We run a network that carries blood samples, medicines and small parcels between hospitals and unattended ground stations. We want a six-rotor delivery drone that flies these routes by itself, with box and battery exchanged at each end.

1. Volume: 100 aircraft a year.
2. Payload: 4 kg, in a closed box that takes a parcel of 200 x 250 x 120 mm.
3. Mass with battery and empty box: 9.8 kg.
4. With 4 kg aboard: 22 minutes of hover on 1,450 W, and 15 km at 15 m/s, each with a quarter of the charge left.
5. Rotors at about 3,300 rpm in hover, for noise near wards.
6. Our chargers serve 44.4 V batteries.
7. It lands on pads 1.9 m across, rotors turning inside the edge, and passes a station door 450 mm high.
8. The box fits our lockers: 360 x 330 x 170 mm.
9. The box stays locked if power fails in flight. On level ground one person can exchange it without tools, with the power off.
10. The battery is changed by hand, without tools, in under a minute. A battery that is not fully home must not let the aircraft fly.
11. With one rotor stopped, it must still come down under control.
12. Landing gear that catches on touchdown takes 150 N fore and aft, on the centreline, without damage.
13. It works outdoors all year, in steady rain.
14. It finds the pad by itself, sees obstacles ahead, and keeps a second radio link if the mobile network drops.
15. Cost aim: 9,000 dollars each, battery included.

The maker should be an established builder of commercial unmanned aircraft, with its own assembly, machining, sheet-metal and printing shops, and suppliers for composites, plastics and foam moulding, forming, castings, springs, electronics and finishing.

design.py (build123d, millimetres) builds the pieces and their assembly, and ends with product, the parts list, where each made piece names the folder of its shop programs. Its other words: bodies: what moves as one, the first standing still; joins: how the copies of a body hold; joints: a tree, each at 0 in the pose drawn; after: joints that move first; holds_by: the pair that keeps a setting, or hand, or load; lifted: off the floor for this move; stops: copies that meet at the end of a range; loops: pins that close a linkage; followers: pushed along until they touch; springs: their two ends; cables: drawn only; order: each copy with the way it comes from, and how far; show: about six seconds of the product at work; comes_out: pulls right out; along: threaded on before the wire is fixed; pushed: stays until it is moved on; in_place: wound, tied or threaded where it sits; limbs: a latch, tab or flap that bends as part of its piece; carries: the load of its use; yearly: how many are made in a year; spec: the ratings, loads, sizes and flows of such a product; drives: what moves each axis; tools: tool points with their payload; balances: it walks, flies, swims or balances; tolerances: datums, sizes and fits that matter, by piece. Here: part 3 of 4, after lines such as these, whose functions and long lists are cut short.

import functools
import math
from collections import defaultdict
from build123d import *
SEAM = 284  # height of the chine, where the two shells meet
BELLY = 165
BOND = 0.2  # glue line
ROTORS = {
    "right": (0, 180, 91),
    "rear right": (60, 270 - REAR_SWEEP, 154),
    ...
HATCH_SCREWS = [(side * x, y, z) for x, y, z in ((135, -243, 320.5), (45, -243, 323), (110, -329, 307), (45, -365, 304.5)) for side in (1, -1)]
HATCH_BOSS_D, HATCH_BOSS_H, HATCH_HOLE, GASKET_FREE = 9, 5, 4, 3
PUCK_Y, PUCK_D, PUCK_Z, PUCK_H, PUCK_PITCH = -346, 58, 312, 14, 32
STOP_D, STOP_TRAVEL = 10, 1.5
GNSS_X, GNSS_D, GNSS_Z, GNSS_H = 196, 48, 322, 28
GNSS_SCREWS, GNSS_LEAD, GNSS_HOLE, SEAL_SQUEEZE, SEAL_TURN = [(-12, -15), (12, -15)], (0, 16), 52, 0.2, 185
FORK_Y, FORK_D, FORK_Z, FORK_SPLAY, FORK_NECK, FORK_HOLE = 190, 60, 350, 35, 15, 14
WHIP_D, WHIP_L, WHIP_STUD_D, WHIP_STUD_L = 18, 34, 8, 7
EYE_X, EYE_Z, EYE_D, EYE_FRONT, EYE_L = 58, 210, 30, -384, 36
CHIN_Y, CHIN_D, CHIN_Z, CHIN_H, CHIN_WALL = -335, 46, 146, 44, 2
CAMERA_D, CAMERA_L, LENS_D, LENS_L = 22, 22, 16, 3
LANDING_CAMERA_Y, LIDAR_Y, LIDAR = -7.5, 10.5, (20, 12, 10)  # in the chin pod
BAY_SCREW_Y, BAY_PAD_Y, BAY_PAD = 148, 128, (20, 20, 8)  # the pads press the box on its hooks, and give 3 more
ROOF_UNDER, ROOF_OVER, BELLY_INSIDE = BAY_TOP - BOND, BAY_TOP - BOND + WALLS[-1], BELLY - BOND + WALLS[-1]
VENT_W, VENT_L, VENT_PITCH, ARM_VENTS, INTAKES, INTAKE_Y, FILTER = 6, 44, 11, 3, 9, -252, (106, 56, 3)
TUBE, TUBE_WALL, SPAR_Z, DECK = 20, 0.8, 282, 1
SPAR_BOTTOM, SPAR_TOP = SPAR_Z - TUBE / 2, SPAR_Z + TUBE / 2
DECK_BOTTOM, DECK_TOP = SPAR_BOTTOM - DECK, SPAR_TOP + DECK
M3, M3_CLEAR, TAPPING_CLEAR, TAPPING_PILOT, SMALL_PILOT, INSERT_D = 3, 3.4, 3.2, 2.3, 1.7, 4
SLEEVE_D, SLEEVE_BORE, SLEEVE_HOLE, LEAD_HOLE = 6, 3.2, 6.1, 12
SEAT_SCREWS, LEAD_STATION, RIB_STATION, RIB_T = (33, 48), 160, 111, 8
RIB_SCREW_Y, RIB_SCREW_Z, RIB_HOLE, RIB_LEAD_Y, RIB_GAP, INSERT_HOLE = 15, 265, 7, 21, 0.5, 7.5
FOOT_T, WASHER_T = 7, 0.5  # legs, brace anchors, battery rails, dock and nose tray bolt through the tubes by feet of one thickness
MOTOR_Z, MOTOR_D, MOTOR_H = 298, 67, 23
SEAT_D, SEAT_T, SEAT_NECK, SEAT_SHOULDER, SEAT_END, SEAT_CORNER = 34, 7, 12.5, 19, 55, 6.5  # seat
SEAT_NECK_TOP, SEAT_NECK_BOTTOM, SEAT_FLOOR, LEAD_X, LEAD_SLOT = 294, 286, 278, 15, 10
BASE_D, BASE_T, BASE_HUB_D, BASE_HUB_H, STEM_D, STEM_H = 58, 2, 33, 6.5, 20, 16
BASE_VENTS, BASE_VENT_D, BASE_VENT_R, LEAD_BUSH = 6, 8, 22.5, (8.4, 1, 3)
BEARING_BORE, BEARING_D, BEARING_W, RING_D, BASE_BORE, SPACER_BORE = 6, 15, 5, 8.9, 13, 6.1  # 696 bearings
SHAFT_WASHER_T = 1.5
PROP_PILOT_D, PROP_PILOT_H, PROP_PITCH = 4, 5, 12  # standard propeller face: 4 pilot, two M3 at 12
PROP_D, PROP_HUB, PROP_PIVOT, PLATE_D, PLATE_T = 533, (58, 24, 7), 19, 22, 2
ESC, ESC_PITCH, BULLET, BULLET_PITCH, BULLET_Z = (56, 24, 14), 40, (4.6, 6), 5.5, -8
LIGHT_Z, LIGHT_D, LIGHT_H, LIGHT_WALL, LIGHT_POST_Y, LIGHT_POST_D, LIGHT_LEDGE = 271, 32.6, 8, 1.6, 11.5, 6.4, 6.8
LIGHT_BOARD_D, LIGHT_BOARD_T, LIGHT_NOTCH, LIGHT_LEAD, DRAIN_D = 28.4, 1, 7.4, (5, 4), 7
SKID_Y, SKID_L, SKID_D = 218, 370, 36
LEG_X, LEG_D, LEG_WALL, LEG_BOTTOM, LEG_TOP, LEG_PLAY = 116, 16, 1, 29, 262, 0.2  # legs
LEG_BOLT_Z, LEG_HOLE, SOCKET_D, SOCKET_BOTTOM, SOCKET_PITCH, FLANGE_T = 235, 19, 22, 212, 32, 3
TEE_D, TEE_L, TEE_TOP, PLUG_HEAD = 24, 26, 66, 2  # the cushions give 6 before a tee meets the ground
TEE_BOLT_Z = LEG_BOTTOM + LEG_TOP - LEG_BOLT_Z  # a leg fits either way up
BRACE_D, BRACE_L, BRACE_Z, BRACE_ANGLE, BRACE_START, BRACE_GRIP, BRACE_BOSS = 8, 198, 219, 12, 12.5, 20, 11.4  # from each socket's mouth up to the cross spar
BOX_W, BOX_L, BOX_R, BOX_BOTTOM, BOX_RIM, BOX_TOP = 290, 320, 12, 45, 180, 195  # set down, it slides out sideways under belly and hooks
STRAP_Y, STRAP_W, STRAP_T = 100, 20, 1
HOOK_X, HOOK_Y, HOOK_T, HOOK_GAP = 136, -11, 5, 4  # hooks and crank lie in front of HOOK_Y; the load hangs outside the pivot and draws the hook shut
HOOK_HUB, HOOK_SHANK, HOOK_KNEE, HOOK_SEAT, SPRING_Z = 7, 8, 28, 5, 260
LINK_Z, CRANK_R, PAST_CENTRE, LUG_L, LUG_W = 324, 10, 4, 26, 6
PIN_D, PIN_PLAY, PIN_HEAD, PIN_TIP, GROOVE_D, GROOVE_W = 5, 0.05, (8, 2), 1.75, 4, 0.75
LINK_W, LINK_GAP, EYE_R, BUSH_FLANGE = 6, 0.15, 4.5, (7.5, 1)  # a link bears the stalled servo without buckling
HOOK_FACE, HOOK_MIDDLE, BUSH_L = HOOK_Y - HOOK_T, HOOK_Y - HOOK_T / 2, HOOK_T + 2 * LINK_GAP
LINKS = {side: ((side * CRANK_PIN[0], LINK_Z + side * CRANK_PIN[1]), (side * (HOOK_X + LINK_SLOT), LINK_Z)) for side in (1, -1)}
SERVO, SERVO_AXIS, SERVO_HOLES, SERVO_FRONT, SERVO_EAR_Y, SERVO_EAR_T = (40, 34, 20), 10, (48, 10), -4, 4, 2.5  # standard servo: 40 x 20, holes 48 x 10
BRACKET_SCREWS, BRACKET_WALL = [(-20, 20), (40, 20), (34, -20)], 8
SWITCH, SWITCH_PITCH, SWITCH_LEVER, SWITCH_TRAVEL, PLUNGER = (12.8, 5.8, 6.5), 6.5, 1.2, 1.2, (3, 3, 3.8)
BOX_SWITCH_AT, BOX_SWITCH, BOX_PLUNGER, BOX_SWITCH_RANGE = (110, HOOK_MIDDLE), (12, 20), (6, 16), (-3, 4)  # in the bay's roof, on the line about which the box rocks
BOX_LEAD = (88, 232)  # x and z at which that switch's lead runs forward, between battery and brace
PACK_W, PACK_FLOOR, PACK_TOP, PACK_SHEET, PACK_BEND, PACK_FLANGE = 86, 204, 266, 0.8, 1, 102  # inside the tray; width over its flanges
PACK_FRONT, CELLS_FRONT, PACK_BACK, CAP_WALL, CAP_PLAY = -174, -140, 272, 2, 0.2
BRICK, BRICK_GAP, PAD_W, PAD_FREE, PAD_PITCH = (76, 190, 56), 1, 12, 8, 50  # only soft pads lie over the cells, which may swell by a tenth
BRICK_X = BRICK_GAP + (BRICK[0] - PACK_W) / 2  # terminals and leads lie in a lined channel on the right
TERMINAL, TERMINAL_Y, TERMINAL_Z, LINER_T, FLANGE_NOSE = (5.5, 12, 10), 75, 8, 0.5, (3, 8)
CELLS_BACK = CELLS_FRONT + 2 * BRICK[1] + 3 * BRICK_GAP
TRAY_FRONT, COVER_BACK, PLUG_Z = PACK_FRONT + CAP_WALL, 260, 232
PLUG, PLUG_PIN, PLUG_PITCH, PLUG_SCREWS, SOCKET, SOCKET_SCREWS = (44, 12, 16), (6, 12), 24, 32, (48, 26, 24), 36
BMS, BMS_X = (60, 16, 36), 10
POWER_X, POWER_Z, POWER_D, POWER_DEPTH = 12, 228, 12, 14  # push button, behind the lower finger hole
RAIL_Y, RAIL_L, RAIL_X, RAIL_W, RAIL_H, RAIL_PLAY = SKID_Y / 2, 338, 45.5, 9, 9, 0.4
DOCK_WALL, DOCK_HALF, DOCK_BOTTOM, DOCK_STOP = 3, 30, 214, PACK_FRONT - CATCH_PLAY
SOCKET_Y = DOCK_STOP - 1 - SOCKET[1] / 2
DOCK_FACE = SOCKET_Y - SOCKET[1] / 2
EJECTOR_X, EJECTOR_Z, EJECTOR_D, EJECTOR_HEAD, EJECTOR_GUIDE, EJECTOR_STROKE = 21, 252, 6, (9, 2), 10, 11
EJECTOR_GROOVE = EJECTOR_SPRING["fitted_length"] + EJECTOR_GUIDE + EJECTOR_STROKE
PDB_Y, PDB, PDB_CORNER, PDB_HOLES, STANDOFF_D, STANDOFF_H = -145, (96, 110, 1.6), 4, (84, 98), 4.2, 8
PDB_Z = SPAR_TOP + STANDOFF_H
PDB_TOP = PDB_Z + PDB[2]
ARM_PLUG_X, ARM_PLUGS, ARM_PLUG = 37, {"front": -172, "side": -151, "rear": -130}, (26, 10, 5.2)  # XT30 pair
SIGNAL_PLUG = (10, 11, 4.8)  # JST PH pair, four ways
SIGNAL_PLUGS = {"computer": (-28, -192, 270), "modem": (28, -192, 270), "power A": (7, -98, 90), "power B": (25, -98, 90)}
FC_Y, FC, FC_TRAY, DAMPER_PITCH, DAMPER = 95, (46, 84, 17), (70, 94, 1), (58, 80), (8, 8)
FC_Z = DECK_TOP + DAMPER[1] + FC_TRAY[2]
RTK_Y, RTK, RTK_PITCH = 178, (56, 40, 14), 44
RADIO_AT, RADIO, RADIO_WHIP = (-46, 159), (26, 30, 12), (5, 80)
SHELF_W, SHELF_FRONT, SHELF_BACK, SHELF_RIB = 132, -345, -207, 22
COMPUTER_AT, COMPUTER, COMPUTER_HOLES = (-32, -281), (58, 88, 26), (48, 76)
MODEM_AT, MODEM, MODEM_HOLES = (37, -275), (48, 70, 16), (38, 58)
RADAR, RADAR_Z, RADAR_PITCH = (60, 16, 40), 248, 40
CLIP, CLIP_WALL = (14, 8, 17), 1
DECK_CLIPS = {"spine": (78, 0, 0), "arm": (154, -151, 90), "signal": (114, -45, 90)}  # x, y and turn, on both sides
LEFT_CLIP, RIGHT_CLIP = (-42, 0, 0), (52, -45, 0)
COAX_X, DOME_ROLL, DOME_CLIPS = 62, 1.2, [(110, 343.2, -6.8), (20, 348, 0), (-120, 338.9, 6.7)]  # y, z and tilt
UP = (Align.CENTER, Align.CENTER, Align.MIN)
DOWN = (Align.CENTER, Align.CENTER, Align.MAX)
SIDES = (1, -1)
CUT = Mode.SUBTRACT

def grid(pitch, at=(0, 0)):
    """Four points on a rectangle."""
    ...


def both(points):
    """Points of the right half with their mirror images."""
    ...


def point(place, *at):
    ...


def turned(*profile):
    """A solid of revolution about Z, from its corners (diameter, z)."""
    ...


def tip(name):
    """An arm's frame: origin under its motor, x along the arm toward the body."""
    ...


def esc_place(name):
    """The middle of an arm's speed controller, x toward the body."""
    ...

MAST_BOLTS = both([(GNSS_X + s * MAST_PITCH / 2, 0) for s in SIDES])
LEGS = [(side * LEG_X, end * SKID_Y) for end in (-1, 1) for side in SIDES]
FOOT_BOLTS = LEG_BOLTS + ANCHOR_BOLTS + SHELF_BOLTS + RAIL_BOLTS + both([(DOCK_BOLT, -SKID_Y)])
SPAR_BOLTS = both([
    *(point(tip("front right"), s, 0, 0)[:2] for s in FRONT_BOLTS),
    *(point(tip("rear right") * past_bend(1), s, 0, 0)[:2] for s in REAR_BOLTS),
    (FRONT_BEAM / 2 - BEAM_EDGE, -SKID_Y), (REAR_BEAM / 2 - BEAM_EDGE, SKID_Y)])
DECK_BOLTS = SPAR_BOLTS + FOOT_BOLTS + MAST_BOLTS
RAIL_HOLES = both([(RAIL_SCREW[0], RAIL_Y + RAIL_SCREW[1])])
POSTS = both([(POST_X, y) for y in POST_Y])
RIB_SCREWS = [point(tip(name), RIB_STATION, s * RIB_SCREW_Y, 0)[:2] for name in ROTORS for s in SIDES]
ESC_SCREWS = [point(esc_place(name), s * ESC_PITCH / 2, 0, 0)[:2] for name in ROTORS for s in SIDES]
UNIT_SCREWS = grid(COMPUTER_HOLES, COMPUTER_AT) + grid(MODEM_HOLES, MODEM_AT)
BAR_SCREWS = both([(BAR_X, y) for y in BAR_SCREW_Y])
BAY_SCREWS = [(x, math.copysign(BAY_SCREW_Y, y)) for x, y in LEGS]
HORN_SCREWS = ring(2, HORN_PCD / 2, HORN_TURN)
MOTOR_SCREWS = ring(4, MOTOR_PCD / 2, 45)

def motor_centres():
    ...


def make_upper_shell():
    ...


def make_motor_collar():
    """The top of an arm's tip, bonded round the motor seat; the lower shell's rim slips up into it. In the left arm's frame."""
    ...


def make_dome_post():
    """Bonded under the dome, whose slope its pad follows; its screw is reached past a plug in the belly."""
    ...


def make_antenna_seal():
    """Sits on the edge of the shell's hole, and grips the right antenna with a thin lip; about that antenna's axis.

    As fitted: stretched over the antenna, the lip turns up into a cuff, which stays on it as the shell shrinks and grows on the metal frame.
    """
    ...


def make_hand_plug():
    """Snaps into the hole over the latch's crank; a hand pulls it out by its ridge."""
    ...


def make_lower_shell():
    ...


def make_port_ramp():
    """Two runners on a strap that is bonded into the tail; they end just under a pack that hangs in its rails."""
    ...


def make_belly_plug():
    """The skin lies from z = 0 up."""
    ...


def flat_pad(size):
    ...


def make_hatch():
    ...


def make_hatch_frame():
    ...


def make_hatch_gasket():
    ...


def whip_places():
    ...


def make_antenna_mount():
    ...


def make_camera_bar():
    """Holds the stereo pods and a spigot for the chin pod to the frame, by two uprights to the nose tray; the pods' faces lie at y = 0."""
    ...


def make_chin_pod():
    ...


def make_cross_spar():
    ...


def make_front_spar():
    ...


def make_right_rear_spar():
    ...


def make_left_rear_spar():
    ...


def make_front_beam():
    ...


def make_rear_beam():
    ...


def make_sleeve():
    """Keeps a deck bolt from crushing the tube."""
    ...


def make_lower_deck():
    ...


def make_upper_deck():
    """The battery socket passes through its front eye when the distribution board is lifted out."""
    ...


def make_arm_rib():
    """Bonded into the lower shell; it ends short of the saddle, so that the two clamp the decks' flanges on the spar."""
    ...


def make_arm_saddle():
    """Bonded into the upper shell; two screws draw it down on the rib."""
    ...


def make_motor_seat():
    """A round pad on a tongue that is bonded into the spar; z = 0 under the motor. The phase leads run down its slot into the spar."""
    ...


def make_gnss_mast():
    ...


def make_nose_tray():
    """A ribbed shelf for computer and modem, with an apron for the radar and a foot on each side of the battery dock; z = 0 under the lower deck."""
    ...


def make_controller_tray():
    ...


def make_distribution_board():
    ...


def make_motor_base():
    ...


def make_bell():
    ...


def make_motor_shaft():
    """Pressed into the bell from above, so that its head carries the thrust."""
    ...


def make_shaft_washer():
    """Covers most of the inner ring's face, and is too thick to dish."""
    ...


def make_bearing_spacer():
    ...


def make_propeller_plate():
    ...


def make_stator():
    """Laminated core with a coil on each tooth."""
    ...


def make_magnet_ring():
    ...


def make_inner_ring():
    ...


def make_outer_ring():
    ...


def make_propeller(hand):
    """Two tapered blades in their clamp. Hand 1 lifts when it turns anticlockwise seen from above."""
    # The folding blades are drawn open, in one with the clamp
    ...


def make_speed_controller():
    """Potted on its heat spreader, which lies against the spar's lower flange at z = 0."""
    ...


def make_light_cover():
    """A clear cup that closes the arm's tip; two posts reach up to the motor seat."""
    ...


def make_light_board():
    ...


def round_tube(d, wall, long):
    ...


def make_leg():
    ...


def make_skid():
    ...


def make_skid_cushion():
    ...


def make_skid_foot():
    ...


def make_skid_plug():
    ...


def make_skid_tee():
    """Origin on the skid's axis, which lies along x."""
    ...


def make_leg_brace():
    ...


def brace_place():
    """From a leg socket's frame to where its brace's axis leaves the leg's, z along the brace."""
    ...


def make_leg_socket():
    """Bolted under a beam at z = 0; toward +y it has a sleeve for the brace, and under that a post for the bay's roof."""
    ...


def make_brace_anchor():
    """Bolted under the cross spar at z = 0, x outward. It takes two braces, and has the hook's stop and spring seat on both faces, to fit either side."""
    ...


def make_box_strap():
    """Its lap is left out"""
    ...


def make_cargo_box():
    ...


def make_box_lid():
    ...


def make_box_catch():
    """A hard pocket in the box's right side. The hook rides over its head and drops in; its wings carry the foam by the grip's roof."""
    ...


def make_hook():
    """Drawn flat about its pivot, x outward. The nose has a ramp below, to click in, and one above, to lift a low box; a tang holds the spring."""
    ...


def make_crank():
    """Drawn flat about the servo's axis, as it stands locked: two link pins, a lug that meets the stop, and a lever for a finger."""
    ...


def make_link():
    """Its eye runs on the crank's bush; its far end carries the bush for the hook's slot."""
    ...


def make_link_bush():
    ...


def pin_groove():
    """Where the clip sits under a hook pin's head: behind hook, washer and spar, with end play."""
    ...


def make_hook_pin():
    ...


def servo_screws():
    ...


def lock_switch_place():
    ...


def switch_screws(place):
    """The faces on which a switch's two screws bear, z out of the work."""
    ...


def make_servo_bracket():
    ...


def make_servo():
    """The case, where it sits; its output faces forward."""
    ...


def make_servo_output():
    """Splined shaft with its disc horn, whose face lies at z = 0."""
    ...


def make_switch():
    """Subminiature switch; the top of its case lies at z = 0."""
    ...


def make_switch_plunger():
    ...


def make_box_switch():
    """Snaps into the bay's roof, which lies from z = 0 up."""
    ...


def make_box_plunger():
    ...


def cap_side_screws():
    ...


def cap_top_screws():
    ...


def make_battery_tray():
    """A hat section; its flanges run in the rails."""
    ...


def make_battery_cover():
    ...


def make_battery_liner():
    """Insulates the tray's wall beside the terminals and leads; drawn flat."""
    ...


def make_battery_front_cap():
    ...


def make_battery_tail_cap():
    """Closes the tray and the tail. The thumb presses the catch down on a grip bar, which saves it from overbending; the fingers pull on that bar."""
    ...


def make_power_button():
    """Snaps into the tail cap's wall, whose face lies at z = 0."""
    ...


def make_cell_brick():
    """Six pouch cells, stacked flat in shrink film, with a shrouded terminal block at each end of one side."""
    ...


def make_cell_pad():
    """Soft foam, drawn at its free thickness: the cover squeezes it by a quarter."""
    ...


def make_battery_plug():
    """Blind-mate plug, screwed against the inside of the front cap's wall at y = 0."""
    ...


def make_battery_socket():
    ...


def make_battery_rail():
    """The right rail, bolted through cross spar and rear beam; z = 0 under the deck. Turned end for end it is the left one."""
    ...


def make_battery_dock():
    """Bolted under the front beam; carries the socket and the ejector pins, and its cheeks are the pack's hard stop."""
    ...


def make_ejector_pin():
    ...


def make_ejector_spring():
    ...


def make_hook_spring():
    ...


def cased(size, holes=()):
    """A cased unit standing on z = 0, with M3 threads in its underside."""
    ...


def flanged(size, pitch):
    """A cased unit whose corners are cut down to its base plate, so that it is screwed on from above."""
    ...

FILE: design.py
def make_mission_computer():
    with BuildPart() as computer:
        add(flanged(COMPUTER, COMPUTER_HOLES))
        with Locations((0, 0, COMPUTER[2])):  # heat sink with a fan sunk in it
            with GridLocations(5, 0, 7, 1):
                Box(3, COMPUTER[1], 9, align=DOWN, mode=CUT)
            Cylinder(20, 9, align=DOWN, mode=CUT)
            Cylinder(8, 9, align=DOWN)
    return computer.part


def make_flight_controller():
    with BuildPart() as controller:
        add(cased(FC))
        with Locations((0, 0, FC[2])):  # the cube that holds the inertial units
            Box(36, 36, 6, align=UP)
    return controller.part


def make_radio():
    with BuildPart() as radio:
        add(cased(RADIO))
        with Locations(Plane((-RADIO[0] / 2, 0, RADIO[2] - 4), z_dir=(-1, 0, 0))):  # the antenna lies over the decks' windows
            Cylinder(RADIO_WHIP[0] / 2, RADIO_WHIP[1], align=UP)
    return radio.part


def make_radar():
    with BuildPart() as radar:
        add(cased((RADAR[0], RADAR[2], RADAR[1]), both([(RADAR_PITCH / 2, 0)])))
    return radar.part


def puck(d, high, corner, holes):
    with BuildPart() as antenna:
        Cylinder(d / 2, high, align=UP)
        fillet(antenna.edges().sort_by(Axis.Z)[-1], corner)
        with Locations(holes):
            Cylinder(M3 / 2, 5, align=UP, mode=CUT)
    return antenna.part


def make_nose_puck():
    with BuildPart() as receiver:
        add(puck(PUCK_D, PUCK_H, 6, both([(PUCK_PITCH / 2, 0)])))
        with Locations((0, 0, PUCK_H)):
            Hole(STOP_D / 2 + 0.1, 4 + STOP_TRAVEL)
    return receiver.part


def make_stop_button():
    return turned((0, -4), (STOP_D, -4), (STOP_D, 0.8), (STOP_D - 2, STOP_TRAVEL), (0, STOP_TRAVEL))


def make_whip():
    with BuildPart() as whip:
        Cylinder(WHIP_D / 2, WHIP_L, align=UP)
        fillet(whip.edges().sort_by(Axis.Z)[-1], 6)
        Cylinder(WHIP_STUD_D / 2, WHIP_STUD_L, align=DOWN)
    return whip.part


def make_camera():
    """Looks along -z; its shoulder lies at z = 0."""
    return turned((0, 0.6 - LENS_L), (LENS_D - 5, 1 - LENS_L), (LENS_D - 3, -LENS_L), (LENS_D, -LENS_L), (LENS_D, 0), (CAMERA_D, 0), (CAMERA_D, CAMERA_L),
                  (0, CAMERA_L))


def make_damper():
    d, high = DAMPER
    return turned((M3, 0), (d, 0), (d, 1.5), (d - 1.5, high / 2), (d, high - 1.5), (d, high), (M3, high), (M3, high - 3.6), (0, high - 3.6), (0, 3.6),
                  (M3, 3.6))


def make_grommet():
    """Lines a spar's lead hole; the wall lies from z = 0 up."""
    bore, lip = LEAD_HOLE - 2.5, LEAD_HOLE + 2.5
    return turned((bore, -1), (lip, -1), (lip, 0), (LEAD_HOLE, 0), (LEAD_HOLE, TUBE_WALL), (lip, TUBE_WALL), (LEAD_HOLE, TUBE_WALL + 1), (bore, TUBE_WALL + 1))


def make_cable_clip():
    """Self-adhesive saddle with a locking top; leads pass along y."""
    with BuildPart() as saddle:
        with BuildSketch(Plane.XZ):
            with Locations((0, CLIP[2] / 2)):
                RectangleRounded(CLIP[0], CLIP[2], 3)
                RectangleRounded(CLIP[0] - 2 * CLIP_WALL, CLIP[2] - 2 * CLIP_WALL, 2, mode=CUT)
        extrude(amount=CLIP[1] / 4, both=True)
        Box(*CLIP[:2], CLIP_WALL, align=UP)
    return saddle.part


def plug_pair(size):
    """A board's socket with the lead's plug in it, along +x from its pins."""
    with BuildPart() as pair:
        Box(*size, align=(Align.MIN, Align.CENTER, Align.MIN))
        chamfer(pair.edges().filter_by(Axis.X).group_by(Axis.Z)[-1].sort_by(Axis.Y)[-1], 1)  # its key
    return pair.part


# ================================================================ Standard parts
def screw(d, long, head, socket):
    """A screw from its head's profile (diameter, z); socket is the width of its hexagon."""
    top = head[-1][1]
    with BuildPart() as part:
        add(turned((0, -long), (d - 0.7, -long), (d, 0.36 - long), (d, 0), *head, (0, top)))
        with BuildSketch(Plane.XY.offset(top)):
            RegularPolygon(socket / 2, 6, major_radius=False)
        extrude(amount=-0.6 * top, mode=CUT)
    return part.part


def button_screw(long):
    return screw(M3, long, [(5.7, 0), (5.7, 0.25), (5.2, 0.66), (2.6, 1.65)], 2)


def cap_screw(long):
    return screw(M3, long, [(5.5, 0), (5.5, 2.7), (5, 3)], 2.5)


def tapping_screw(d, long=9.5):
    head, high = 1.9 * d, 0.83 * d
    with BuildPart() as part:
        add(turned((0, -long), (0.2 * d, -long), (d, 0.8 * d - long), (d, 0), (head, 0), (head, 0.58 * high), (0.65 * head, high), (0, high)))
        with Locations((0, 0, high)):
            for turn in (0, 90):
                Box(d, 0.2 * d, high, rotation=(0, 0, turn), mode=CUT)
    return part.part


def make_lock_nut():
    with BuildPart() as nut:
        with BuildSketch():
            RegularPolygon(2.75, 6, major_radius=False)
        extrude(amount=2.4)
        add(turned((0, 2.4), (5.2, 2.4), (4.4, 4), (0, 4)))
        Hole(M3 / 2)
    return nut.part


def make_e_clip():
    with BuildPart() as clip:
        with BuildSketch():
            Circle(4.5)
            Circle(GROOVE_D / 2, mode=CUT)
            Polygon((0, 0), (6, -5), (6, 5), align=None, mode=CUT)
        extrude(amount=0.7)
    return clip.part


# ================================================================ Assembly
FLIP, FORWARD, AFT = Rot(180, 0, 0), Rot(90, 0, 0), Rot(-90, 0, 0)  # turn +z down, toward the nose, toward the tail
TIPS = [tip(name) for name in ROTORS]
MOTORS = [place * Pos(0, 0, MOTOR_Z) for place in TIPS]
SPINNERS = [Pos(x, y, MOTOR_Z) * Rot(0, 0, blades) for (x, y), (*_, blades) in zip(motor_centres(), ROTORS.values())]
BRICK_Y = [CELLS_FRONT + BRICK_GAP + BRICK[1] / 2 + k * (BRICK[1] + BRICK_GAP) for k in (0, 1)]
BMS_Y = CELLS_FRONT - BMS[1] / 2 - 1
LINK_PINS = [place for crank, far in LINKS.values() for place in (Pos(crank[0], HOOK_FACE, crank[1]) * FORWARD, Pos(far[0], HOOK_FACE - LINK_GAP, far[1]) * AFT)]
SKIDS = [Pos(0, end * SKID_Y, SKID_D / 2) for end in (-1, 1)]
OUTWARD = [Rot(0, side * 90, 0) for side in SIDES]
DOME_POSTS = [Pos(x, y, DECK_TOP) * Rot(0, 0, 180 * (y > 0)) for x, y in POSTS]
ON_DECK_CLIPS = [Pos(x, y, DECK_TOP) * Rot(0, 0, turn) for x, y, turn in (*both(DECK_CLIPS.values()), LEFT_CLIP, RIGHT_CLIP)]
IN_DOME_CLIPS = [Pos(COAX_X, y, z) * Rot(180 + tilt, -DOME_ROLL, 0) for y, z, tilt in DOME_CLIPS]
EJECTORS = [Pos(side * EJECTOR_X, PACK_FRONT - EJECTOR_HEAD[1], EJECTOR_Z) * AFT for side in SIDES]
CROSS_BOLTS = [Pos(x, y, z) * Rot(0, -math.copysign(90, x), 0) for z in (LEG_BOLT_Z, TEE_BOLT_Z) for x, y in LEGS]
SOCKETS = [Pos(x, y, DECK_BOTTOM) * Rot(0, 0, 180 * (y > 0)) for x, y in LEGS]

if __name__ == "__main__":
    front_spar, seat, rib, sleeve, grommet = make_front_spar(), make_motor_seat(), make_arm_rib(), make_sleeve(), make_grommet()
    saddle, collar, post, antenna_seal, cable_clip = make_arm_saddle(), make_motor_collar(), make_dome_post(), make_antenna_seal(), make_cable_clip()
    base, stator, bell, magnets, shaft = make_motor_base(), make_stator(), make_bell(), make_magnet_ring(), make_motor_shaft()
    inner_ring, outer_ring, spacer, plate = make_inner_ring(), make_outer_ring(), make_bearing_spacer(), make_propeller_plate()
    propellers = {hand: make_propeller(hand) for hand in SIDES}
    esc, light_cover, light_board = make_speed_controller(), make_light_cover(), make_light_board()
    socket, leg, tee, skid = make_leg_socket(), make_leg(), make_skid_tee(), make_skid()
    cushion, foot, skid_plug = make_skid_cushion(), make_skid_foot(), make_skid_plug()
    hook, link, bush, pin, catch = make_hook(), make_link(), make_link_bush(), make_hook_pin(), make_box_catch()
    rail, brick, pad, ejector, ejector_spring = make_battery_rail(), make_cell_brick(), make_cell_pad(), make_ejector_pin(), make_ejector_spring()

    brace, anchor, hook_spring, strap, bay_pad = make_leg_brace(), make_brace_anchor(), make_hook_spring(), make_box_strap(), flat_pad(BAY_PAD)
    belly_plug, shaft_washer = make_belly_plug(), make_shaft_washer()
    mast, gnss, whip, camera, damper = make_gnss_mast(), puck(GNSS_D, GNSS_H, 7, GNSS_SCREWS), make_whip(), make_camera(), make_damper()
    arm_plug, signal_plug, nut, clip = plug_pair(ARM_PLUG), plug_pair(SIGNAL_PLUG), make_lock_nut(), make_e_clip()
    m3 = {long: button_screw(long) for long in (4, 6, 8, 10, 25, 30, 35)}
    cap12, cap14, tapping, small_tapping = cap_screw(12), cap_screw(14), tapping_screw(2.9), tapping_screw(2.2, 13)
    washer, nylon_washer = round_tube(7, 1.9, WASHER_T), round_tube(10, 2.35, 1)
    standoff, insert = round_tube(STANDOFF_D, 0.6, STANDOFF_H), turned((M3, -6), (INSERT_D, -6), (INSERT_D, 0), (M3, 0))

    assembly = Compound(children=[
        Pos(0, 0, DECK_BOTTOM) * make_lower_deck(),  # Lower deck-1
        Pos(0, 0, SPAR_TOP) * make_upper_deck(),  # Upper deck-1
        Pos(0, 0, SPAR_Z) * make_cross_spar(),  # Cross spar-1
        *[tip(name) * Pos(0, 0, SPAR_Z) * front_spar for name in ("front left", "front right")],  # Front spar
        tip("rear right") * Pos(0, 0, SPAR_Z) * make_right_rear_spar(),  # Right rear spar-1
        tip("rear left") * Pos(0, 0, SPAR_Z) * make_left_rear_spar(),  # Left rear spar-1
        Pos(0, -SKID_Y, SPAR_Z) * make_front_beam(),  # Front beam-1
        Pos(0, SKID_Y, SPAR_Z) * make_rear_beam(),  # Rear beam-1
        *[Pos(x, y, SPAR_BOTTOM + TUBE_WALL) * sleeve for x, y in DECK_BOLTS],  # Sleeve
        *[Pos(x, y, DECK_TOP) * m3[30] for x, y in SPAR_BOLTS],  # Deck bolt
        *[Pos(x, y, DECK_BOTTOM) * FLIP * nut for x, y in SPAR_BOLTS],  # Deck nut
        *[Pos(x, y, DECK_TOP) * m3[35] for x, y in FOOT_BOLTS],  # Foot bolt
        *[Pos(x, y, DECK_BOTTOM - FOOT_T) * FLIP * washer for x, y in FOOT_BOLTS],  # Foot washer
        *[Pos(x, y, DECK_BOTTOM - FOOT_T - WASHER_T) * FLIP * nut for x, y in FOOT_BOLTS],  # Foot nut
        *[place * rib for place in TIPS],  # Arm rib
        *[place * seat for place in MOTORS],  # Motor seat
        *[place * Pos(s, 0, SPAR_BOTTOM) * FLIP * m3[6] for place in TIPS for s in SEAT_SCREWS],  # Seat screw, thread lock
        *[place * Pos(LEAD_STATION, 0, SPAR_BOTTOM) * grommet for place in TIPS],  # Lead grommet
        *[esc_place(name) * Pos(0, 0, DECK_BOTTOM) * esc for name in ROTORS],  # Speed controller
        *[Pos(x, y, SPAR_BOTTOM + TUBE_WALL) * m3[8] for x, y in ESC_SCREWS],  # Controller screw, thread lock

        Pos(0, 0, 0) * make_upper_shell(),  # Upper shell-1
        Pos(0, 0, -BOND) * make_lower_shell(),  # Lower shell-1
        *[Pos(x, y, ROOF_OVER) * FLIP * insert for x, y in BAY_SCREWS],  # Bay insert
        *[Pos(x, y, ROOF_UNDER) * FLIP * washer for x, y in BAY_SCREWS],  # Bay washer
        *[Pos(x, y, ROOF_UNDER - WASHER_T) * FLIP * m3[8] for x, y in BAY_SCREWS],  # Bay screw, nylon patch
        *[Pos(x, y, ROOF_UNDER) * FLIP * bay_pad for x, y in grid((2 * LEG_X, 2 * BAY_PAD_Y))],  # Bay pad
        *[Pos(x, y, BELLY - BOND) * belly_plug for x, y in POSTS],  # Belly plug
        Pos(0, INTAKE_Y, BELLY_INSIDE) * flat_pad(FILTER),  # Intake filter-1
        Pos(0, 0, 0) * make_port_ramp(),  # Port ramp-1
        *[place * collar for place in TIPS],  # Motor collar
        *[place * saddle for place in TIPS],  # Arm saddle
        *[Pos(x, y, SEAM) * FLIP * insert for x, y in RIB_SCREWS],  # Saddle insert
        *[Pos(x, y, RIB_SCREW_Z) * FLIP * m3[25] for x, y in RIB_SCREWS],  # Shell screw, nylon patch
        *[place * post for place in DOME_POSTS],  # Dome post
        *[place * FLIP * insert for place in DOME_POSTS],  # Post insert
        *[Pos(x, y, SPAR_TOP) * FLIP * m3[6] for x, y in POSTS],  # Post screw, nylon patch
        *[Pos(side * GNSS_X, 0, 0) * Rot(0, 0, turn) * antenna_seal for side, turn in zip(SIDES, (0, SEAL_TURN))],  # Antenna seal
        Pos(0, 0, 0) * make_hand_plug(),  # Hand plug-1
        *[place * cable_clip for place in ON_DECK_CLIPS + IN_DOME_CLIPS],  # Cable clip
        Pos(0, 0, 0) * make_hatch_frame(),  # Hatch frame-1
        *[Pos(x, y, z - HATCH_BOSS_H) * insert for x, y, z in HATCH_SCREWS],  # Hatch insert
        Pos(0, 0, 0) * make_hatch_gasket(),  # Hatch gasket-1
        Pos(0, 0, 0) * make_hatch(),  # Hatch-1
        *[Pos(at) * washer for at in HATCH_SCREWS],  # Hatch sealing washer
        *[Pos(x, y, z + WASHER_T) * m3[10] for x, y, z in HATCH_SCREWS],  # Hatch screw, nylon patch
        Pos(0, PUCK_Y, PUCK_Z) * make_nose_puck(),  # Nose puck-1
        Pos(0, PUCK_Y, PUCK_Z + PUCK_H) * make_stop_button(),  # Stop button-1
        *[Pos(s * PUCK_PITCH / 2, PUCK_Y, PUCK_Z - 2) * FLIP * m3[6] for s in SIDES],  # Puck screw, thread lock
        Pos(0, 0, 0) * make_antenna_mount(),  # Antenna mount-1
        *[place * whip for place in whip_places()],  # Cellular antenna
        *[Pos(side * GNSS_X, 0, DECK_TOP) * mast for side in SIDES],  # Antenna mast
        *[Pos(x, y, DECK_TOP) * FLIP * insert for x, y in MAST_BOLTS],  # Mast insert
        *[Pos(x, y, DECK_BOTTOM) * FLIP * m3[30] for x, y in MAST_BOLTS],  # Mast bolt, thread lock
        *[Pos(side * GNSS_X, 0, GNSS_Z) * gnss for side in SIDES],  # Satellite antenna
        *[Pos(side * GNSS_X + x, y, GNSS_Z - FLANGE_T) * FLIP * m3[6] for side in SIDES for x, y in GNSS_SCREWS],  # Antenna screw, thread lock
        Pos(0, EYE_FRONT, EYE_Z) * make_camera_bar(),  # Camera bar-1
        *[Pos(x, y, DECK_BOTTOM - FLANGE_T) * insert for x, y in BAR_SCREWS],  # Bar insert
        *[Pos(x, y, DECK_BOTTOM) * m3[8] for x, y in BAR_SCREWS],  # Bar screw, nylon patch
        *[Pos(side * EYE_X, EYE_FRONT + LENS_L, EYE_Z) * AFT * camera for side in SIDES],  # Stereo camera
        Pos(0, CHIN_Y, CHIN_Z) * make_chin_pod(),  # Chin pod-1
        Pos(0, CHIN_Y + LANDING_CAMERA_Y, CHIN_Z + LENS_L) * camera,  # Landing camera-1
        Pos(0, CHIN_Y + LIDAR_Y, CHIN_Z + LENS_L) * cased(LIDAR),  # Height lidar-1

        *[place * base for place in MOTORS],  # Motor base
        *[place * Pos(x, y, -SEAT_T) * FLIP * cap12 for place in MOTORS for x, y in MOTOR_SCREWS],  # Motor screw, thread lock
        *[place * Pos(LEAD_X, 0, 0) * round_tube(*LEAD_BUSH) for place in MOTORS],  # Motor lead bush
        *[place * stator for place in MOTORS],  # Motor stator
        *[place * Pos(0, 0, z) * outer_ring for place in MOTORS for z in (0, STEM_H - BEARING_W)],  # Bearing outer ring
        *[place * Pos(0, 0, z) * inner_ring for place in SPINNERS for z in (0, STEM_H - BEARING_W)],  # Bearing inner ring
        *[place * Pos(0, 0, BEARING_W) * spacer for place in SPINNERS],  # Bearing spacer
        *[place * shaft for place in SPINNERS],  # Motor shaft
        *[place * bell for place in SPINNERS],  # Motor bell
        *[place * magnets for place in SPINNERS],  # Motor magnet ring
        *[place * FLIP * shaft_washer for place in SPINNERS],  # Shaft washer
        *[place * Pos(0, 0, -SHAFT_WASHER_T) * FLIP * m3[8] for place in SPINNERS],  # Shaft screw, thread lock
        *[place * Pos(0, 0, MOTOR_H) * propellers[1] for place in SPINNERS[0::2]],  # Propeller CCW
        *[place * Pos(0, 0, MOTOR_H) * propellers[-1] for place in SPINNERS[1::2]],  # Propeller CW
        *[place * Pos(0, 0, MOTOR_H + PROP_HUB[2]) * plate for place in SPINNERS],  # Propeller plate
        *[place * Pos(s * PROP_PITCH / 2, 0, MOTOR_H + PROP_HUB[2] + PLATE_T) * cap14 for place in SPINNERS for s in SIDES],  # Propeller screw, thread lock
        *[place * Pos(0, 0, LIGHT_Z) * light_cover for place in TIPS],  # Light cover
        *[place * Pos(0, 0, LIGHT_Z + LIGHT_LEDGE + LIGHT_BOARD_T) * FLIP * light_board for place in TIPS],  # Light board
        *[place * Pos(0, s * LIGHT_POST_Y, LIGHT_Z) * FLIP * m3[25] for place in TIPS for s in SIDES],  # Light screw, nylon patch

        *[place * socket for place in SOCKETS],  # Leg socket
        *[place * brace_place() * Pos(0, 0, BRACE_START) * brace for place in SOCKETS],  # Leg brace
        *[Rot(0, 0, turn) * Pos(LEG_X, 0, DECK_BOTTOM) * anchor for turn in (0, 180)],  # Brace anchor
        *[Pos(x, y, LEG_BOTTOM) * leg for x, y in LEGS],  # Leg
        *[place * Pos(0, 0, (SOCKET_D + 1) / 2) * m3[30] for place in CROSS_BOLTS],  # Leg bolt
        *[place * FLIP * Pos(0, 0, (SOCKET_D + 1) / 2) * nut for place in CROSS_BOLTS],  # Leg nut
        *[Pos(x, y, SKID_D / 2) * tee for x, y in LEGS],  # Skid tee
        *[place * OUTWARD[0] * Pos(0, 0, PLUG_HEAD - SKID_L / 2) * skid for place in SKIDS],  # Skid
        *[place * OUTWARD[0] * Pos(0, 0, TEE_L / 2 - LEG_X) * cushion for place in SKIDS],  # Skid cushion
        *[place * out * Pos(0, 0, LEG_X + TEE_L / 2) * foot for place in SKIDS for out in OUTWARD],  # Skid foot
        *[place * out * Pos(0, 0, SKID_L / 2 - PLUG_HEAD) * skid_plug for place in SKIDS for out in OUTWARD],  # Skid plug

        Pos(0, 0, 0) * make_servo_bracket(),  # Servo bracket-1
        *[Pos(x, y, SPAR_TOP) * FLIP * tapping for x, y in BRACKET_SCREWS],  # Bracket screw
        Pos(0, 0, 0) * make_servo(),  # Latch servo-1
        *[Pos(x, SERVO_EAR_Y, z) * FORWARD * tapping for x, z in servo_screws()],  # Servo screw
        Pos(0, HOOK_Y, LINK_Z) * FORWARD * make_servo_output(),  # Servo output-1
        Pos(0, HOOK_Y, LINK_Z) * FORWARD * make_crank(),  # Latch crank-1
        *[Pos(x, HOOK_FACE, LINK_Z + z) * FORWARD * m3[8] for x, z in HORN_SCREWS],  # Crank screw, thread lock
        *[Pos(a[0], HOOK_FACE - LINK_GAP, a[1]) * FORWARD * Rot(0, 0, math.degrees(math.atan2(b[1] - a[1], b[0] - a[0]))) * link for a, b in LINKS.values()],  # Latch link
        *[place * bush for place in LINK_PINS],  # Link bush
        *[place * Pos(0, 0, BUSH_L + BUSH_FLANGE[1]) * m3[10] for place in LINK_PINS],  # Link screw, thread lock
        Pos(HOOK_X, HOOK_Y, SPAR_Z) * FORWARD * hook,  # Cargo hook-1
        Pos(-HOOK_X, HOOK_FACE, SPAR_Z) * Rot(0, 0, 180) * FORWARD * hook,  # Cargo hook-2
        *[Pos(side * HOOK_X, -TUBE / 2, SPAR_Z) * FORWARD * nylon_washer for side in SIDES],  # Hook washer
        *[Pos(side * HOOK_X, HOOK_FACE - 0.1, SPAR_Z) * FORWARD * pin for side in SIDES],  # Hook pin
        *[Pos(side * HOOK_X, HOOK_FACE - 0.075 + pin_groove(), SPAR_Z) * AFT * Rot(0, 0, 90 + side * 90) * clip for side in SIDES],  # Hook clip
        *[Pos(0, HOOK_MIDDLE, SPRING_Z) * out * Pos(0, 0, HOOK_X + HOOK_SEAT) * hook_spring for out in OUTWARD],  # Hook spring
        lock_switch_place() * make_switch(),  # Latch switch-1
        lock_switch_place() * make_switch_plunger(),  # Switch plunger-1
        *[at * small_tapping for at in switch_screws(lock_switch_place())],  # Switch screw
        Pos(*BOX_SWITCH_AT, ROOF_UNDER) * make_box_switch(),  # Box switch-1
        Pos(*BOX_SWITCH_AT, BOX_TOP) * make_box_plunger(),  # Box switch plunger-1
        Pos(0, 0, 0) * make_cargo_box(),  # Cargo box-1
        Pos(0, 0, 0) * make_box_lid(),  # Box lid-1
        *[Rot(0, 0, turn) * catch for turn in (0, 180)],  # Box catch
        *[Pos(0, s * STRAP_Y, 0) * strap for s in SIDES],  # Box strap

        *[Pos(0, RAIL_Y, DECK_BOTTOM) * Rot(0, 0, turn) * rail for turn in (0, 180)],  # Battery rail
        *[Pos(x, y, SPAR_BOTTOM) * tapping for x, y in RAIL_HOLES],  # Rail screw
        Pos(0, 0, 0) * make_battery_dock(),  # Battery dock-1
        Pos(0, SOCKET_Y, PLUG_Z) * make_battery_socket(),  # Battery socket-1
        *[Pos(s * SOCKET_SCREWS / 2, DOCK_FACE - DOCK_WALL, PLUG_Z) * FORWARD * m3[8] for s in SIDES],  # Socket screw, thread lock
        *[place * ejector for place in EJECTORS],  # Ejector pin
        *[place * FLIP * ejector_spring for place in EJECTORS],  # Ejector spring
        *[place * FLIP * Pos(0, 0, EJECTOR_GROOVE + 0.025) * Rot(0, 0, 90) * clip for place in EJECTORS],  # Ejector clip
        Pos(0, 0, 0) * make_battery_tray(),  # Battery tray-1
        Pos(0, 0, PACK_TOP) * make_battery_cover(),  # Battery cover-1
        Pos(0, 0, 0) * make_battery_front_cap(),  # Battery front cap-1
        Pos(0, 0, 0) * make_battery_tail_cap(),  # Battery tail cap-1
        *[place * tapping for place in cap_side_screws() + cap_top_screws()],  # Battery screw
        *[Pos(BRICK_X, y, PACK_FLOOR) * brick for y in BRICK_Y],  # Battery cells
        *[Pos(BRICK_X + side * PAD_PITCH / 2, sum(BRICK_Y) / 2, PACK_TOP - PAD_FREE) * pad for side in SIDES],  # Cell pad
        Pos(PACK_W / 2, sum(BRICK_Y) / 2, (PACK_FLOOR + PACK_TOP) / 2) * OUTWARD[1] * make_battery_liner(),  # Battery liner-1
        Pos(POWER_X, PACK_BACK, POWER_Z) * AFT * make_power_button(),  # Power button-1
        Pos(0, PACK_FRONT + CAP_WALL, PLUG_Z) * make_battery_plug(),  # Battery plug-1
        *[Pos(0, PACK_FRONT, PLUG_Z + s * PLUG_SCREWS / 2) * FORWARD * m3[8] for s in SIDES],  # Plug screw, thread lock
        Pos(BMS_X, BMS_Y, PACK_FLOOR + CAP_WALL) * cased(BMS),  # Battery management board-1

        *[Pos(x, y, SPAR_TOP) * standoff for x, y in grid(PDB_HOLES, (0, PDB_Y))],  # Board standoff
        Pos(0, PDB_Y, PDB_Z) * make_distribution_board(),  # Distribution board-1
        *[Pos(x, y, PDB_TOP) * m3[6] for x, y in grid(PDB_HOLES, (0, PDB_Y))],  # Board screw, thread lock
        *[Pos(side * ARM_PLUG_X, y, PDB_TOP) * Rot(0, 0, 90 - side * 90) * arm_plug for side in SIDES for y in ARM_PLUGS.values()],  # Arm plug
        *[Pos(x, y, PDB_TOP) * Rot(0, 0, way) * signal_plug for x, y, way in SIGNAL_PLUGS.values()],  # Signal plug
        *[Pos(x, y, DECK_TOP) * damper for x, y in grid(DAMPER_PITCH, (0, FC_Y))],  # Damper
        *[place * m3[4] for x, y in grid(DAMPER_PITCH, (0, FC_Y)) for place in (Pos(x, y, SPAR_TOP) * FLIP, Pos(x, y, FC_Z))],  # Damper screw, thread lock
        Pos(0, FC_Y, FC_Z - FC_TRAY[2]) * make_controller_tray(),  # Controller tray-1
        Pos(0, FC_Y, FC_Z) * make_flight_controller(),  # Flight controller-1
        Pos(0, RTK_Y, DECK_TOP) * cased(RTK, both([(RTK_PITCH / 2, 0)])),  # Satellite receiver-1
        *[Pos(s * RTK_PITCH / 2, RTK_Y, SPAR_TOP) * FLIP * m3[4] for s in SIDES],  # Receiver screw, thread lock
        Pos(*RADIO_AT, DECK_TOP) * make_radio(),  # Control radio-1
        Pos(0, 0, DECK_BOTTOM) * make_nose_tray(),  # Nose tray-1
        Pos(*COMPUTER_AT, DECK_BOTTOM) * make_mission_computer(),  # Mission computer-1
        Pos(*MODEM_AT, DECK_BOTTOM) * flanged(MODEM, MODEM_HOLES),  # Modem-1
        *[Pos(x, y, DECK_BOTTOM + FLANGE_T) * tapping for x, y in UNIT_SCREWS],  # Tray screw
        Pos(0, SHELF_FRONT, RADAR_Z) * FORWARD * make_radar(),  # Obstacle radar-1
        *[Pos(s * RADAR_PITCH / 2, SHELF_FRONT + FLANGE_T, RADAR_Z) * AFT * m3[6] for s in SIDES],  # Radar screw, thread lock
    ])


# ================================================================ Product
def made(material, finish, *names):
    return {name: {"folder": name.lower().replace(" ", "_"), "material": material, "finish": finish} for name in names}


def standard(size, *names):
    stainless = {"finish": "stainless steel"} if size.startswith(("ISO", "TAPPING")) else {}
    return {name: {"bought": size, **stainless} for name in names}


def unit(what, finish, grams, threads=(), **more):
    return {"bought": what, "finish": finish, "grams": grams, "threads": list(threads), **more}


def tapped(holes, start, end):
    """M3 threads along z."""
    return [{"male": False, "d": M3, "pitch": 0.5, "from": [x, y, start], "to": [x, y, end]} for x, y in holes]


def tapped_aft(holes, start):
    """M3 threads along y."""
    return [{"male": False, "d": M3, "pitch": 0.5, "from": [x, start, z], "to": [x, start + 7, z]} for x, z in holes]


def copies(name, count, first=1):
    return [f"{name}-{k}" for k in range(first, first + count)]


def share(name, each, k):
    """The copies that belong to the k-th arm, leg or skid."""
    return copies(name, each, each * k + 1)


def pairs(a, b, how):
    return [[p, q, how] for p, q in zip(a, b * (len(a) // len(b)))]


def put(what, way=(0, 0, 1), travel=150, **more):
    return {"put": [what] if isinstance(what, str) else what, "from": list(way), "travel": travel, **more}


def group(name, first, steps, way=(0, 0, 1), travel=150, **more):
    """Built aside on its first piece, then fitted as one."""
    return [{"group": name, "steps": [{"put": [first]}, *steps]}, put("@" + name, way, travel, **more)]


def heading(place, *way):
    return tuple(Vector(point(place, *way)) - place.position)


def cable(d, colour, *corners, body="frame"):
    """A lead through its corners, each rounded to a little over three diameters."""
    corners = [Vector(c) for c in corners]
    ways = [(b - a).normalized() for a, b in zip(corners, corners[1:])]
    through = [(corners[0], ways[0])]
    for corner, into, out in zip(corners[1:], ways, ways[1:]):
        back = 3.3 * d * math.tan(math.radians(into.get_angle(out)) / 2)
        through += [(corner - into * back, into), (corner + out * back, out)]
    through.append((corners[-1], ways[-1]))
    return {"d": d, "finish": f"{colour} rubber", "through": [[body, [round(v, 2) for v in at], [round(v, 3) for v in way]] for at, way in through]}


BELOW, FRONT, BACK = (0, 0, -1), (0, -1, 0), (0, 1, 0)
# Heights of the leads
PLUG_AXIS, ESC_LEADS, ON_DECK, OVER_DECK, UNDER_LINKS = PDB_TOP + ARM_PLUG[2] / 2, SPAR_BOTTOM - 10.5, DECK_TOP + 2, DECK_TOP + 5, 307.3
SPINE_X, SIGNAL_Y, ESC_SIDE = DECK_CLIPS["spine"][0], DECK_CLIPS["signal"][1], 8.2  # the leads reach a controller beside the deck bolts' tips
# Ways of the right-hand power pairs and signal leads, from plug or flight controller through their clips to under the decks
POWER_WAYS = {"front": [(88, ARM_PLUGS["front"], PLUG_AXIS), (112, ARM_PLUGS["front"], ESC_LEADS)],
              "side": [(178, ARM_PLUGS["side"], PLUG_AXIS), (206, -80, PLUG_AXIS), (221, -52, ESC_LEADS)],
              "rear": [(SPINE_X, ARM_PLUGS["rear"], PLUG_AXIS), (SPINE_X, 90, PLUG_AXIS), (108, 120, ESC_LEADS)]}
SIGNAL_WAYS = {"front": [(FC[0] / 2, 64, UNDER_LINKS), (SPINE_X - 2, 64, UNDER_LINKS), (SPINE_X - 2, -60, UNDER_LINKS), (88, -80, UNDER_LINKS), (95, -120, ESC_LEADS)],
               "side": [(FC[0] / 2, 72, UNDER_LINKS), (SPINE_X + 2, 72, UNDER_LINKS), (SPINE_X + 2, SIGNAL_Y, UNDER_LINKS), (200, SIGNAL_Y, UNDER_LINKS),
                        (217, SIGNAL_Y, ESC_LEADS)],
               "rear": [(FC[0] / 2, 126, UNDER_LINKS), (70, 126, UNDER_LINKS), (104, 140, ESC_LEADS)]}


def beside(way, left):
    """The way that runs so far to the left of another, seen from above."""
    lefts = [Vector(a[1] - b[1], b[0] - a[0]).normalized() for a, b in zip(way, way[1:])]
    return [tuple(Vector(at) + (a + b) * left / (1 + a.dot(b))) for at, a, b in zip(way, lefts[:1] + lefts, lefts + lefts[-1:])]


def arm_cables(name):
    """Power pair and signal to an arm's speed controller; from it, the phases to the motor and 5 V to the light."""
    side, kind = 1 if "right" in name else -1, name.split()[0] if " " in name else "side"
    arm, esc, end = tip(name), esc_place(name), ESC[0] / 2
    way = [(ARM_PLUG_X + ARM_PLUG[0], ARM_PLUGS[kind], PLUG_AXIS), *POWER_WAYS[kind],
           *(point(esc_place(name.replace("left", "right")), end + s, ESC_SIDE, ESC_LEADS) for s in (44, 0))]
    inboard = [(2.8, "red", beside(way, 1.6)), (2.8, "black", beside(way, -1.6)), (2, "grey", SIGNAL_WAYS[kind] + beside(way, 4.3)[-2:])]

    def phase(s, up):
        """One of three leads that lie in a triangle."""
        y, low, high, hole = 1.4 * s, DECK_BOTTOM + BULLET_Z + up, SPAR_Z + 1 + up, LEAD_STATION + up * math.tan(math.radians(30))
        return [point(esc, -end - BULLET[1], s * BULLET_PITCH, DECK_BOTTOM + BULLET_Z), point(arm, hole + 5, y, low), point(arm, hole - 6.5, y, high),
                point(arm, LEAD_X + up, y, high), point(arm, LEAD_X + up, y, MOTOR_Z + BASE_HUB_H)]

    return [
        *(cable(d, colour, *((side * x, y, z) for x, y, z in corners)) for d, colour, corners in inboard),
        *(cable(2.8, colour, *phase(s, up)) for colour, s, up in (("yellow", 1, -0.8), ("blue", 0, 1.6), ("orange", -1, -0.8))),
        cable(1.6, "white", point(esc, -end, 10, DECK_BOTTOM - 3.5), point(arm, LEAD_STATION, RIB_LEAD_Y - 1, DECK_BOTTOM - 3.5),
              *(point(arm, s, RIB_LEAD_Y, SPAR_Z) for s in (LEAD_STATION - 25, RIB_STATION - 20)), point(arm, 28, 15, SPAR_Z + 2.5),
              point(arm, *LIGHT_LEAD, SPAR_Z + 2.5), point(arm, *LIGHT_LEAD, LIGHT_Z + LIGHT_LEDGE + LIGHT_BOARD_T)),
    ]


def from_plug(name, run):
    """The end of a signal plug, and a point so far ahead of it."""
    x, y, way = SIGNAL_PLUGS[name]
    return [point(Pos(x, y, PLUG_AXIS) * Rot(0, 0, way), SIGNAL_PLUG[0] + s, 0, 0) for s in (0, run)]


def into_computer(x, y):
    return (x, y, 240), (x, y, DECK_BOTTOM)

def body_cables():
    socket_top, fc_front, modem_top, eye_back = PLUG_Z + SOCKET[2] / 2, FC_Y - FC[1] / 2, DECK_BOTTOM + MODEM[2], EYE_FRONT + LENS_L + CAMERA_L
    computer_back, left, (right, right_y, _), over_fc = COMPUTER_AT[1] + COMPUTER[1] / 2, LEFT_CLIP[0], RIGHT_CLIP, FC_Z + 11
    chin, lock, present = CHIN_Z + LENS_L, point(lock_switch_place(), 0, 0, -SWITCH[2]), (*BOX_SWITCH_AT, ROOF_UNDER + BOX_SWITCH[1])
    return [
        *[cable(5.5, colour, (x, SOCKET_Y, socket_top), (x, SOCKET_Y, PDB_Z)) for colour, x in (("red", PLUG_PITCH / 2), ("black", -PLUG_PITCH / 2))],
        cable(2, "grey", (0, SOCKET_Y, socket_top), (0, SOCKET_Y, ON_DECK), (0, -100, ON_DECK), (left + 3, -40, OVER_DECK), (left + 3, 28, OVER_DECK),
              (-10, 40, UNDER_LINKS), (-10, fc_front, UNDER_LINKS)),
        cable(3, "black", *from_plug("computer", 8), (-28, -229, ON_DECK), (-28, computer_back, ON_DECK)),
        cable(3, "black", *from_plug("modem", 48), (28, -250, modem_top)),
        cable(3, "grey", (MODEM_AT[0] - MODEM[0] / 2, MODEM_AT[1], 280), (COMPUTER_AT[0] + COMPUTER[0] / 2, MODEM_AT[1], 280)),
        *[cable(2.5, "black", *from_plug(name, run), (x, right_y - 15, PLUG_AXIS), (x, y, UNDER_LINKS), (end, y, UNDER_LINKS), (end, fc_front, UNDER_LINKS))
          for name, run, x, y, end in (("power A", 16, right - 2, 35, 2), ("power B", 8, right + 2, 40, 8))],
        cable(2.5, "black", (17, fc_front, LINK_Z - 7), (17, SERVO_FRONT + SERVO[1], LINK_Z - 7)),
        cable(2, "grey", (-38, computer_back, ON_DECK), (-38, -215, ON_DECK + 1), (-51, -200, ON_DECK), (-51, -80, ON_DECK), (left, -35, OVER_DECK),
              (left, 76, OVER_DECK), (left, 88, over_fc), (-FC[0] / 2, 88, over_fc)),
        cable(2, "grey", (RADIO_AT[0], RADIO_AT[1] - RADIO[1] / 2, FC_Z), (RADIO_AT[0], 114, FC_Z), (-FC[0] / 2, 114, FC_Z + 6)),
        cable(2.5, "grey", (-2, PUCK_Y, PUCK_Z), (-2, PUCK_Y, OVER_DECK), (-70, -332, DECK_TOP), (-70, -245, ON_DECK), (-56, -215, ON_DECK), (-56, -80, ON_DECK),
              (left - 3, -30, OVER_DECK), (left - 3, 86, OVER_DECK), (left - 3, 102, over_fc), (-FC[0] / 2, 102, over_fc)),
        *[cable(2.5, colour, (x, RTK_Y - RTK[1] / 2, FC_Z + 2), (x, FC_Y + FC[1] / 2, FC_Z + 2)) for colour, x in (("red", 6), ("black", 3), ("grey", -6))],
        *[cable(2.5, "black", (s * GNSS_X, GNSS_LEAD[1], GNSS_Z), (s * GNSS_X, GNSS_LEAD[1], OVER_DECK + 2), (s * 160, RTK_Y, OVER_DECK + 2),
                (s * RTK[0] / 2, RTK_Y, OVER_DECK + 2)) for s in SIDES],
        *[cable(1.4, "black", point(place, 0, 0, -WHIP_STUD_L), point(place, 0, 0, -WHIP_STUD_L - 4), (s * 2.3, FORK_Y, 322), (COAX_X + s, 150, 328),
                *(point(saddle, s, 0, 4) for saddle in IN_DOME_CLIPS), (COAX_X + s, -160, 328), (30 + s, -215, 312), (30 + s, -280, 300), (30 + s, -280, modem_top))
          for s, place in zip(SIDES, whip_places())],
        *[cable(2.5, "grey", (s * EYE_X, eye_back, EYE_Z), (s * EYE_X, -325, EYE_Z), *into_computer(x, -292)) for s, x in ((1, -18), (-1, -46))],
        cable(2.5, "grey", (0, CHIN_Y + LANDING_CAMERA_Y, chin + CAMERA_L), (0, CHIN_Y + LANDING_CAMERA_Y, 200), *into_computer(-30, -282)),
        cable(2, "grey", (0, CHIN_Y + LIDAR_Y, chin + LIDAR[2]), (0, CHIN_Y + LIDAR_Y, 195), *into_computer(-30, -270)),
        cable(2.5, "grey", (0, SHELF_FRONT, RADAR_Z - 14), (0, -328, RADAR_Z - 14), *into_computer(-28, -305)),
        cable(1.6, "white", lock, (-31, lock[1], lock[2]), (-31, 20, 315), (-17, 42, 315), (-17, fc_front, 315)),
        cable(1.6, "white", present, (*BOX_SWITCH_AT, BOX_LEAD[1]), *((BOX_LEAD[0], y, BOX_LEAD[1]) for y in (-50, -235)), *into_computer(-20, -256)),
    ]


def battery_cables():
    """In the channel beside the cells: minus, the link between the bricks, two balance leads, plus, and the power button's lead."""
    x, z, board = BRICK_X + (BRICK[0] + TERMINAL[0]) / 2, PACK_FLOOR + TERMINAL_Z, BMS_Y + BMS[1] / 2
    (minus, *middle, plus), half, top = (y + s * TERMINAL_Y for y in BRICK_Y for s in (-1, 1)), TERMINAL[1] / 2, z + TERMINAL[2] / 2
    return [
        cable(5, "black", (x, minus - half, z), (x, board, z), body="battery"),
        cable(5, "blue", (x, middle[0] + half, z), (x, middle[1] - half, z), body="battery"),
        *[cable(d, colour, (x, y, top), (x, y, top + rise), (x, board, top + rise), body="battery")
          for d, colour, y, rise in ((3, "white", middle[0], 10.5), (3, "white", middle[1], 14), (5, "red", plus, 18.5))],
        cable(2, "grey", (POWER_X, PACK_BACK - POWER_DEPTH, POWER_Z), (POWER_X, CELLS_BACK + 2, POWER_Z), (x + 1, CELLS_BACK + 2, top + 23), (x + 1, board, top + 23),
              body="battery"),
        *[cable(d, colour, (pin, BMS_Y - BMS[1] / 2, PLUG_Z), (pin, TRAY_FRONT + PLUG[1] - 4, PLUG_Z), body="battery")
          for d, colour, pin in ((5, "red", PLUG_PITCH / 2), (5, "black", -PLUG_PITCH / 2), (2.5, "grey", 0))],
    ]


def propeller(k):
    return f"Propeller {'CW' if k % 2 else 'CCW'}-{k // 2 + 1}"


def rotor_body(k):
    one = ("Motor bell", "Motor magnet ring", "Motor shaft", "Bearing spacer", "Shaft washer", "Shaft screw, thread lock", "Propeller plate")
    return [f"{name}-{k + 1}" for name in one] + [propeller(k)] + share("Bearing inner ring", 2, k) + share("Propeller screw, thread lock", 2, k)


def motor_steps(k):
    n = k + 1
    lower, upper = ([f"Bearing {ring_name} ring-{2 * k + j}" for ring_name in ("outer", "inner")] for j in (1, 2))
    bell = group(f"bell {n}", f"Motor bell-{n}", [put(f"Motor shaft-{n}"), put(f"Motor magnet ring-{n}", BELOW)])
    steps = [put(f"Motor lead bush-{n}", BELOW), put(f"Motor stator-{n}"), put(lower, BELOW), put(f"Bearing spacer-{n}"), put(upper), *bell,
             put(f"Shaft washer-{n}", BELOW), put(f"Shaft screw, thread lock-{n}", BELOW)]
    return [*group(f"motor {n}", f"Motor base-{n}", steps), put(share("Motor screw, thread lock", 4, k), BELOW),
            *group(f"light {n}", f"Light cover-{n}", [put(f"Light board-{n}")], BELOW)]


def skid_steps(k):
    steps = [put(f"Skid cushion-{k + 1}", (1, 0, 0), SKID_L)]
    steps += [put(copy, (side, 0, 0)) for name in ("Skid tee", "Skid foot", "Skid plug") for copy, side in zip(share(name, 2, k), SIDES)]
    return group(f"skid {k + 1}", f"Skid-{k + 1}", steps, BELOW)


def tube_under(x, y):
    """The tube through which a deck bolt goes."""
    spar = f"Front spar-{1 + (x > 0)}" if y < 0 else f"{'Right' if x > 0 else 'Left'} rear spar-1"
    return {0: "Cross spar-1", -SKID_Y: "Front beam-1", SKID_Y: "Rear beam-1"}.get(y, spar)


def tube_steps(tube):
    """A tube is fitted out on the bench, then laid on the lower deck."""
    steps, controllers = [put([f"Sleeve-{k}" for k, at in enumerate(DECK_BOLTS, 1) if tube_under(*at) == tube])], []
    for k in (k for k, spar in enumerate(ARM_SPARS) if spar == tube):
        steps += [put(f"Lead grommet-{k + 1}", BELOW),
                  put(f"Motor seat-{k + 1}", heading(TIPS[k], -1, 0, 0)), put(share("Seat screw, thread lock", 2, k), BELOW), put(f"Motor collar-{k + 1}")]
        controllers += [put(f"Speed controller-{k + 1}", BELOW), put(share("Controller screw, thread lock", 2, k))]
    return group(tube.lower(), tube, steps) + controllers


def truss_steps(k):
    """One side's anchor, braces and sockets; they are bolted on before their glue sets."""
    steps = []
    for n in (k + 1, k + 3):
        outward = heading(SOCKETS[n - 1] * brace_place(), 0, 0, -1)
        steps += [put(f"Leg brace-{n}", outward), *group(f"socket {n}", f"Leg socket-{n}", [put(f"Bay insert-{n}", BELOW)], outward)]
    return group(f"truss {k + 1}", f"Brace anchor-{k + 1}", steps, BELOW)


def hook_steps(k, side):
    """Washer, pin and clip go in through the openings of the upper deck."""
    return [{"put": [f"Hook washer-{k}"], "path": [[0, -2, 0], [0, 0, 150]]}, put(f"Cargo hook-{k}", BELOW, 200),
            {"put": [f"Hook pin-{k}"], "path": [[0, -35, 0], [side * 18, -15, 0], [0, 0, 150]]},
            {"put": [f"Hook clip-{k}"], "path": [[side * 25, 0, 0], [0, 30, 0], [0, 0, 150]]}, put(f"Hook spring-{k}", FRONT, 30)]


def cross_bolt_steps(first):
    return [put(copies(name, 4, first)[k::2], (way * side, 0, 0), 60) for name, way in (("Leg bolt", -1), ("Leg nut", 1)) for k, side in enumerate(SIDES)]


def mast_steps(k):
    steps = [put(share("Mast insert", 2, k), BELOW), put(f"Satellite antenna-{k + 1}"), put(share("Antenna screw, thread lock", 2, k), BELOW)]
    return group(f"mast {k + 1}", f"Antenna mast-{k + 1}", steps)


ROTOR_JOINTS = [f"{name} rotor" for name in ROTORS]
ARM_SPARS = ["Cross spar-1", "Right rear spar-1", "Left rear spar-1", "Cross spar-1", *copies("Front spar", 2)]
TUBES = [*ARM_SPARS[1:], "Front beam-1", "Rear beam-1"]
CLIPS = copies("Cable clip", len(ON_DECK_CLIPS + IN_DOME_CLIPS))
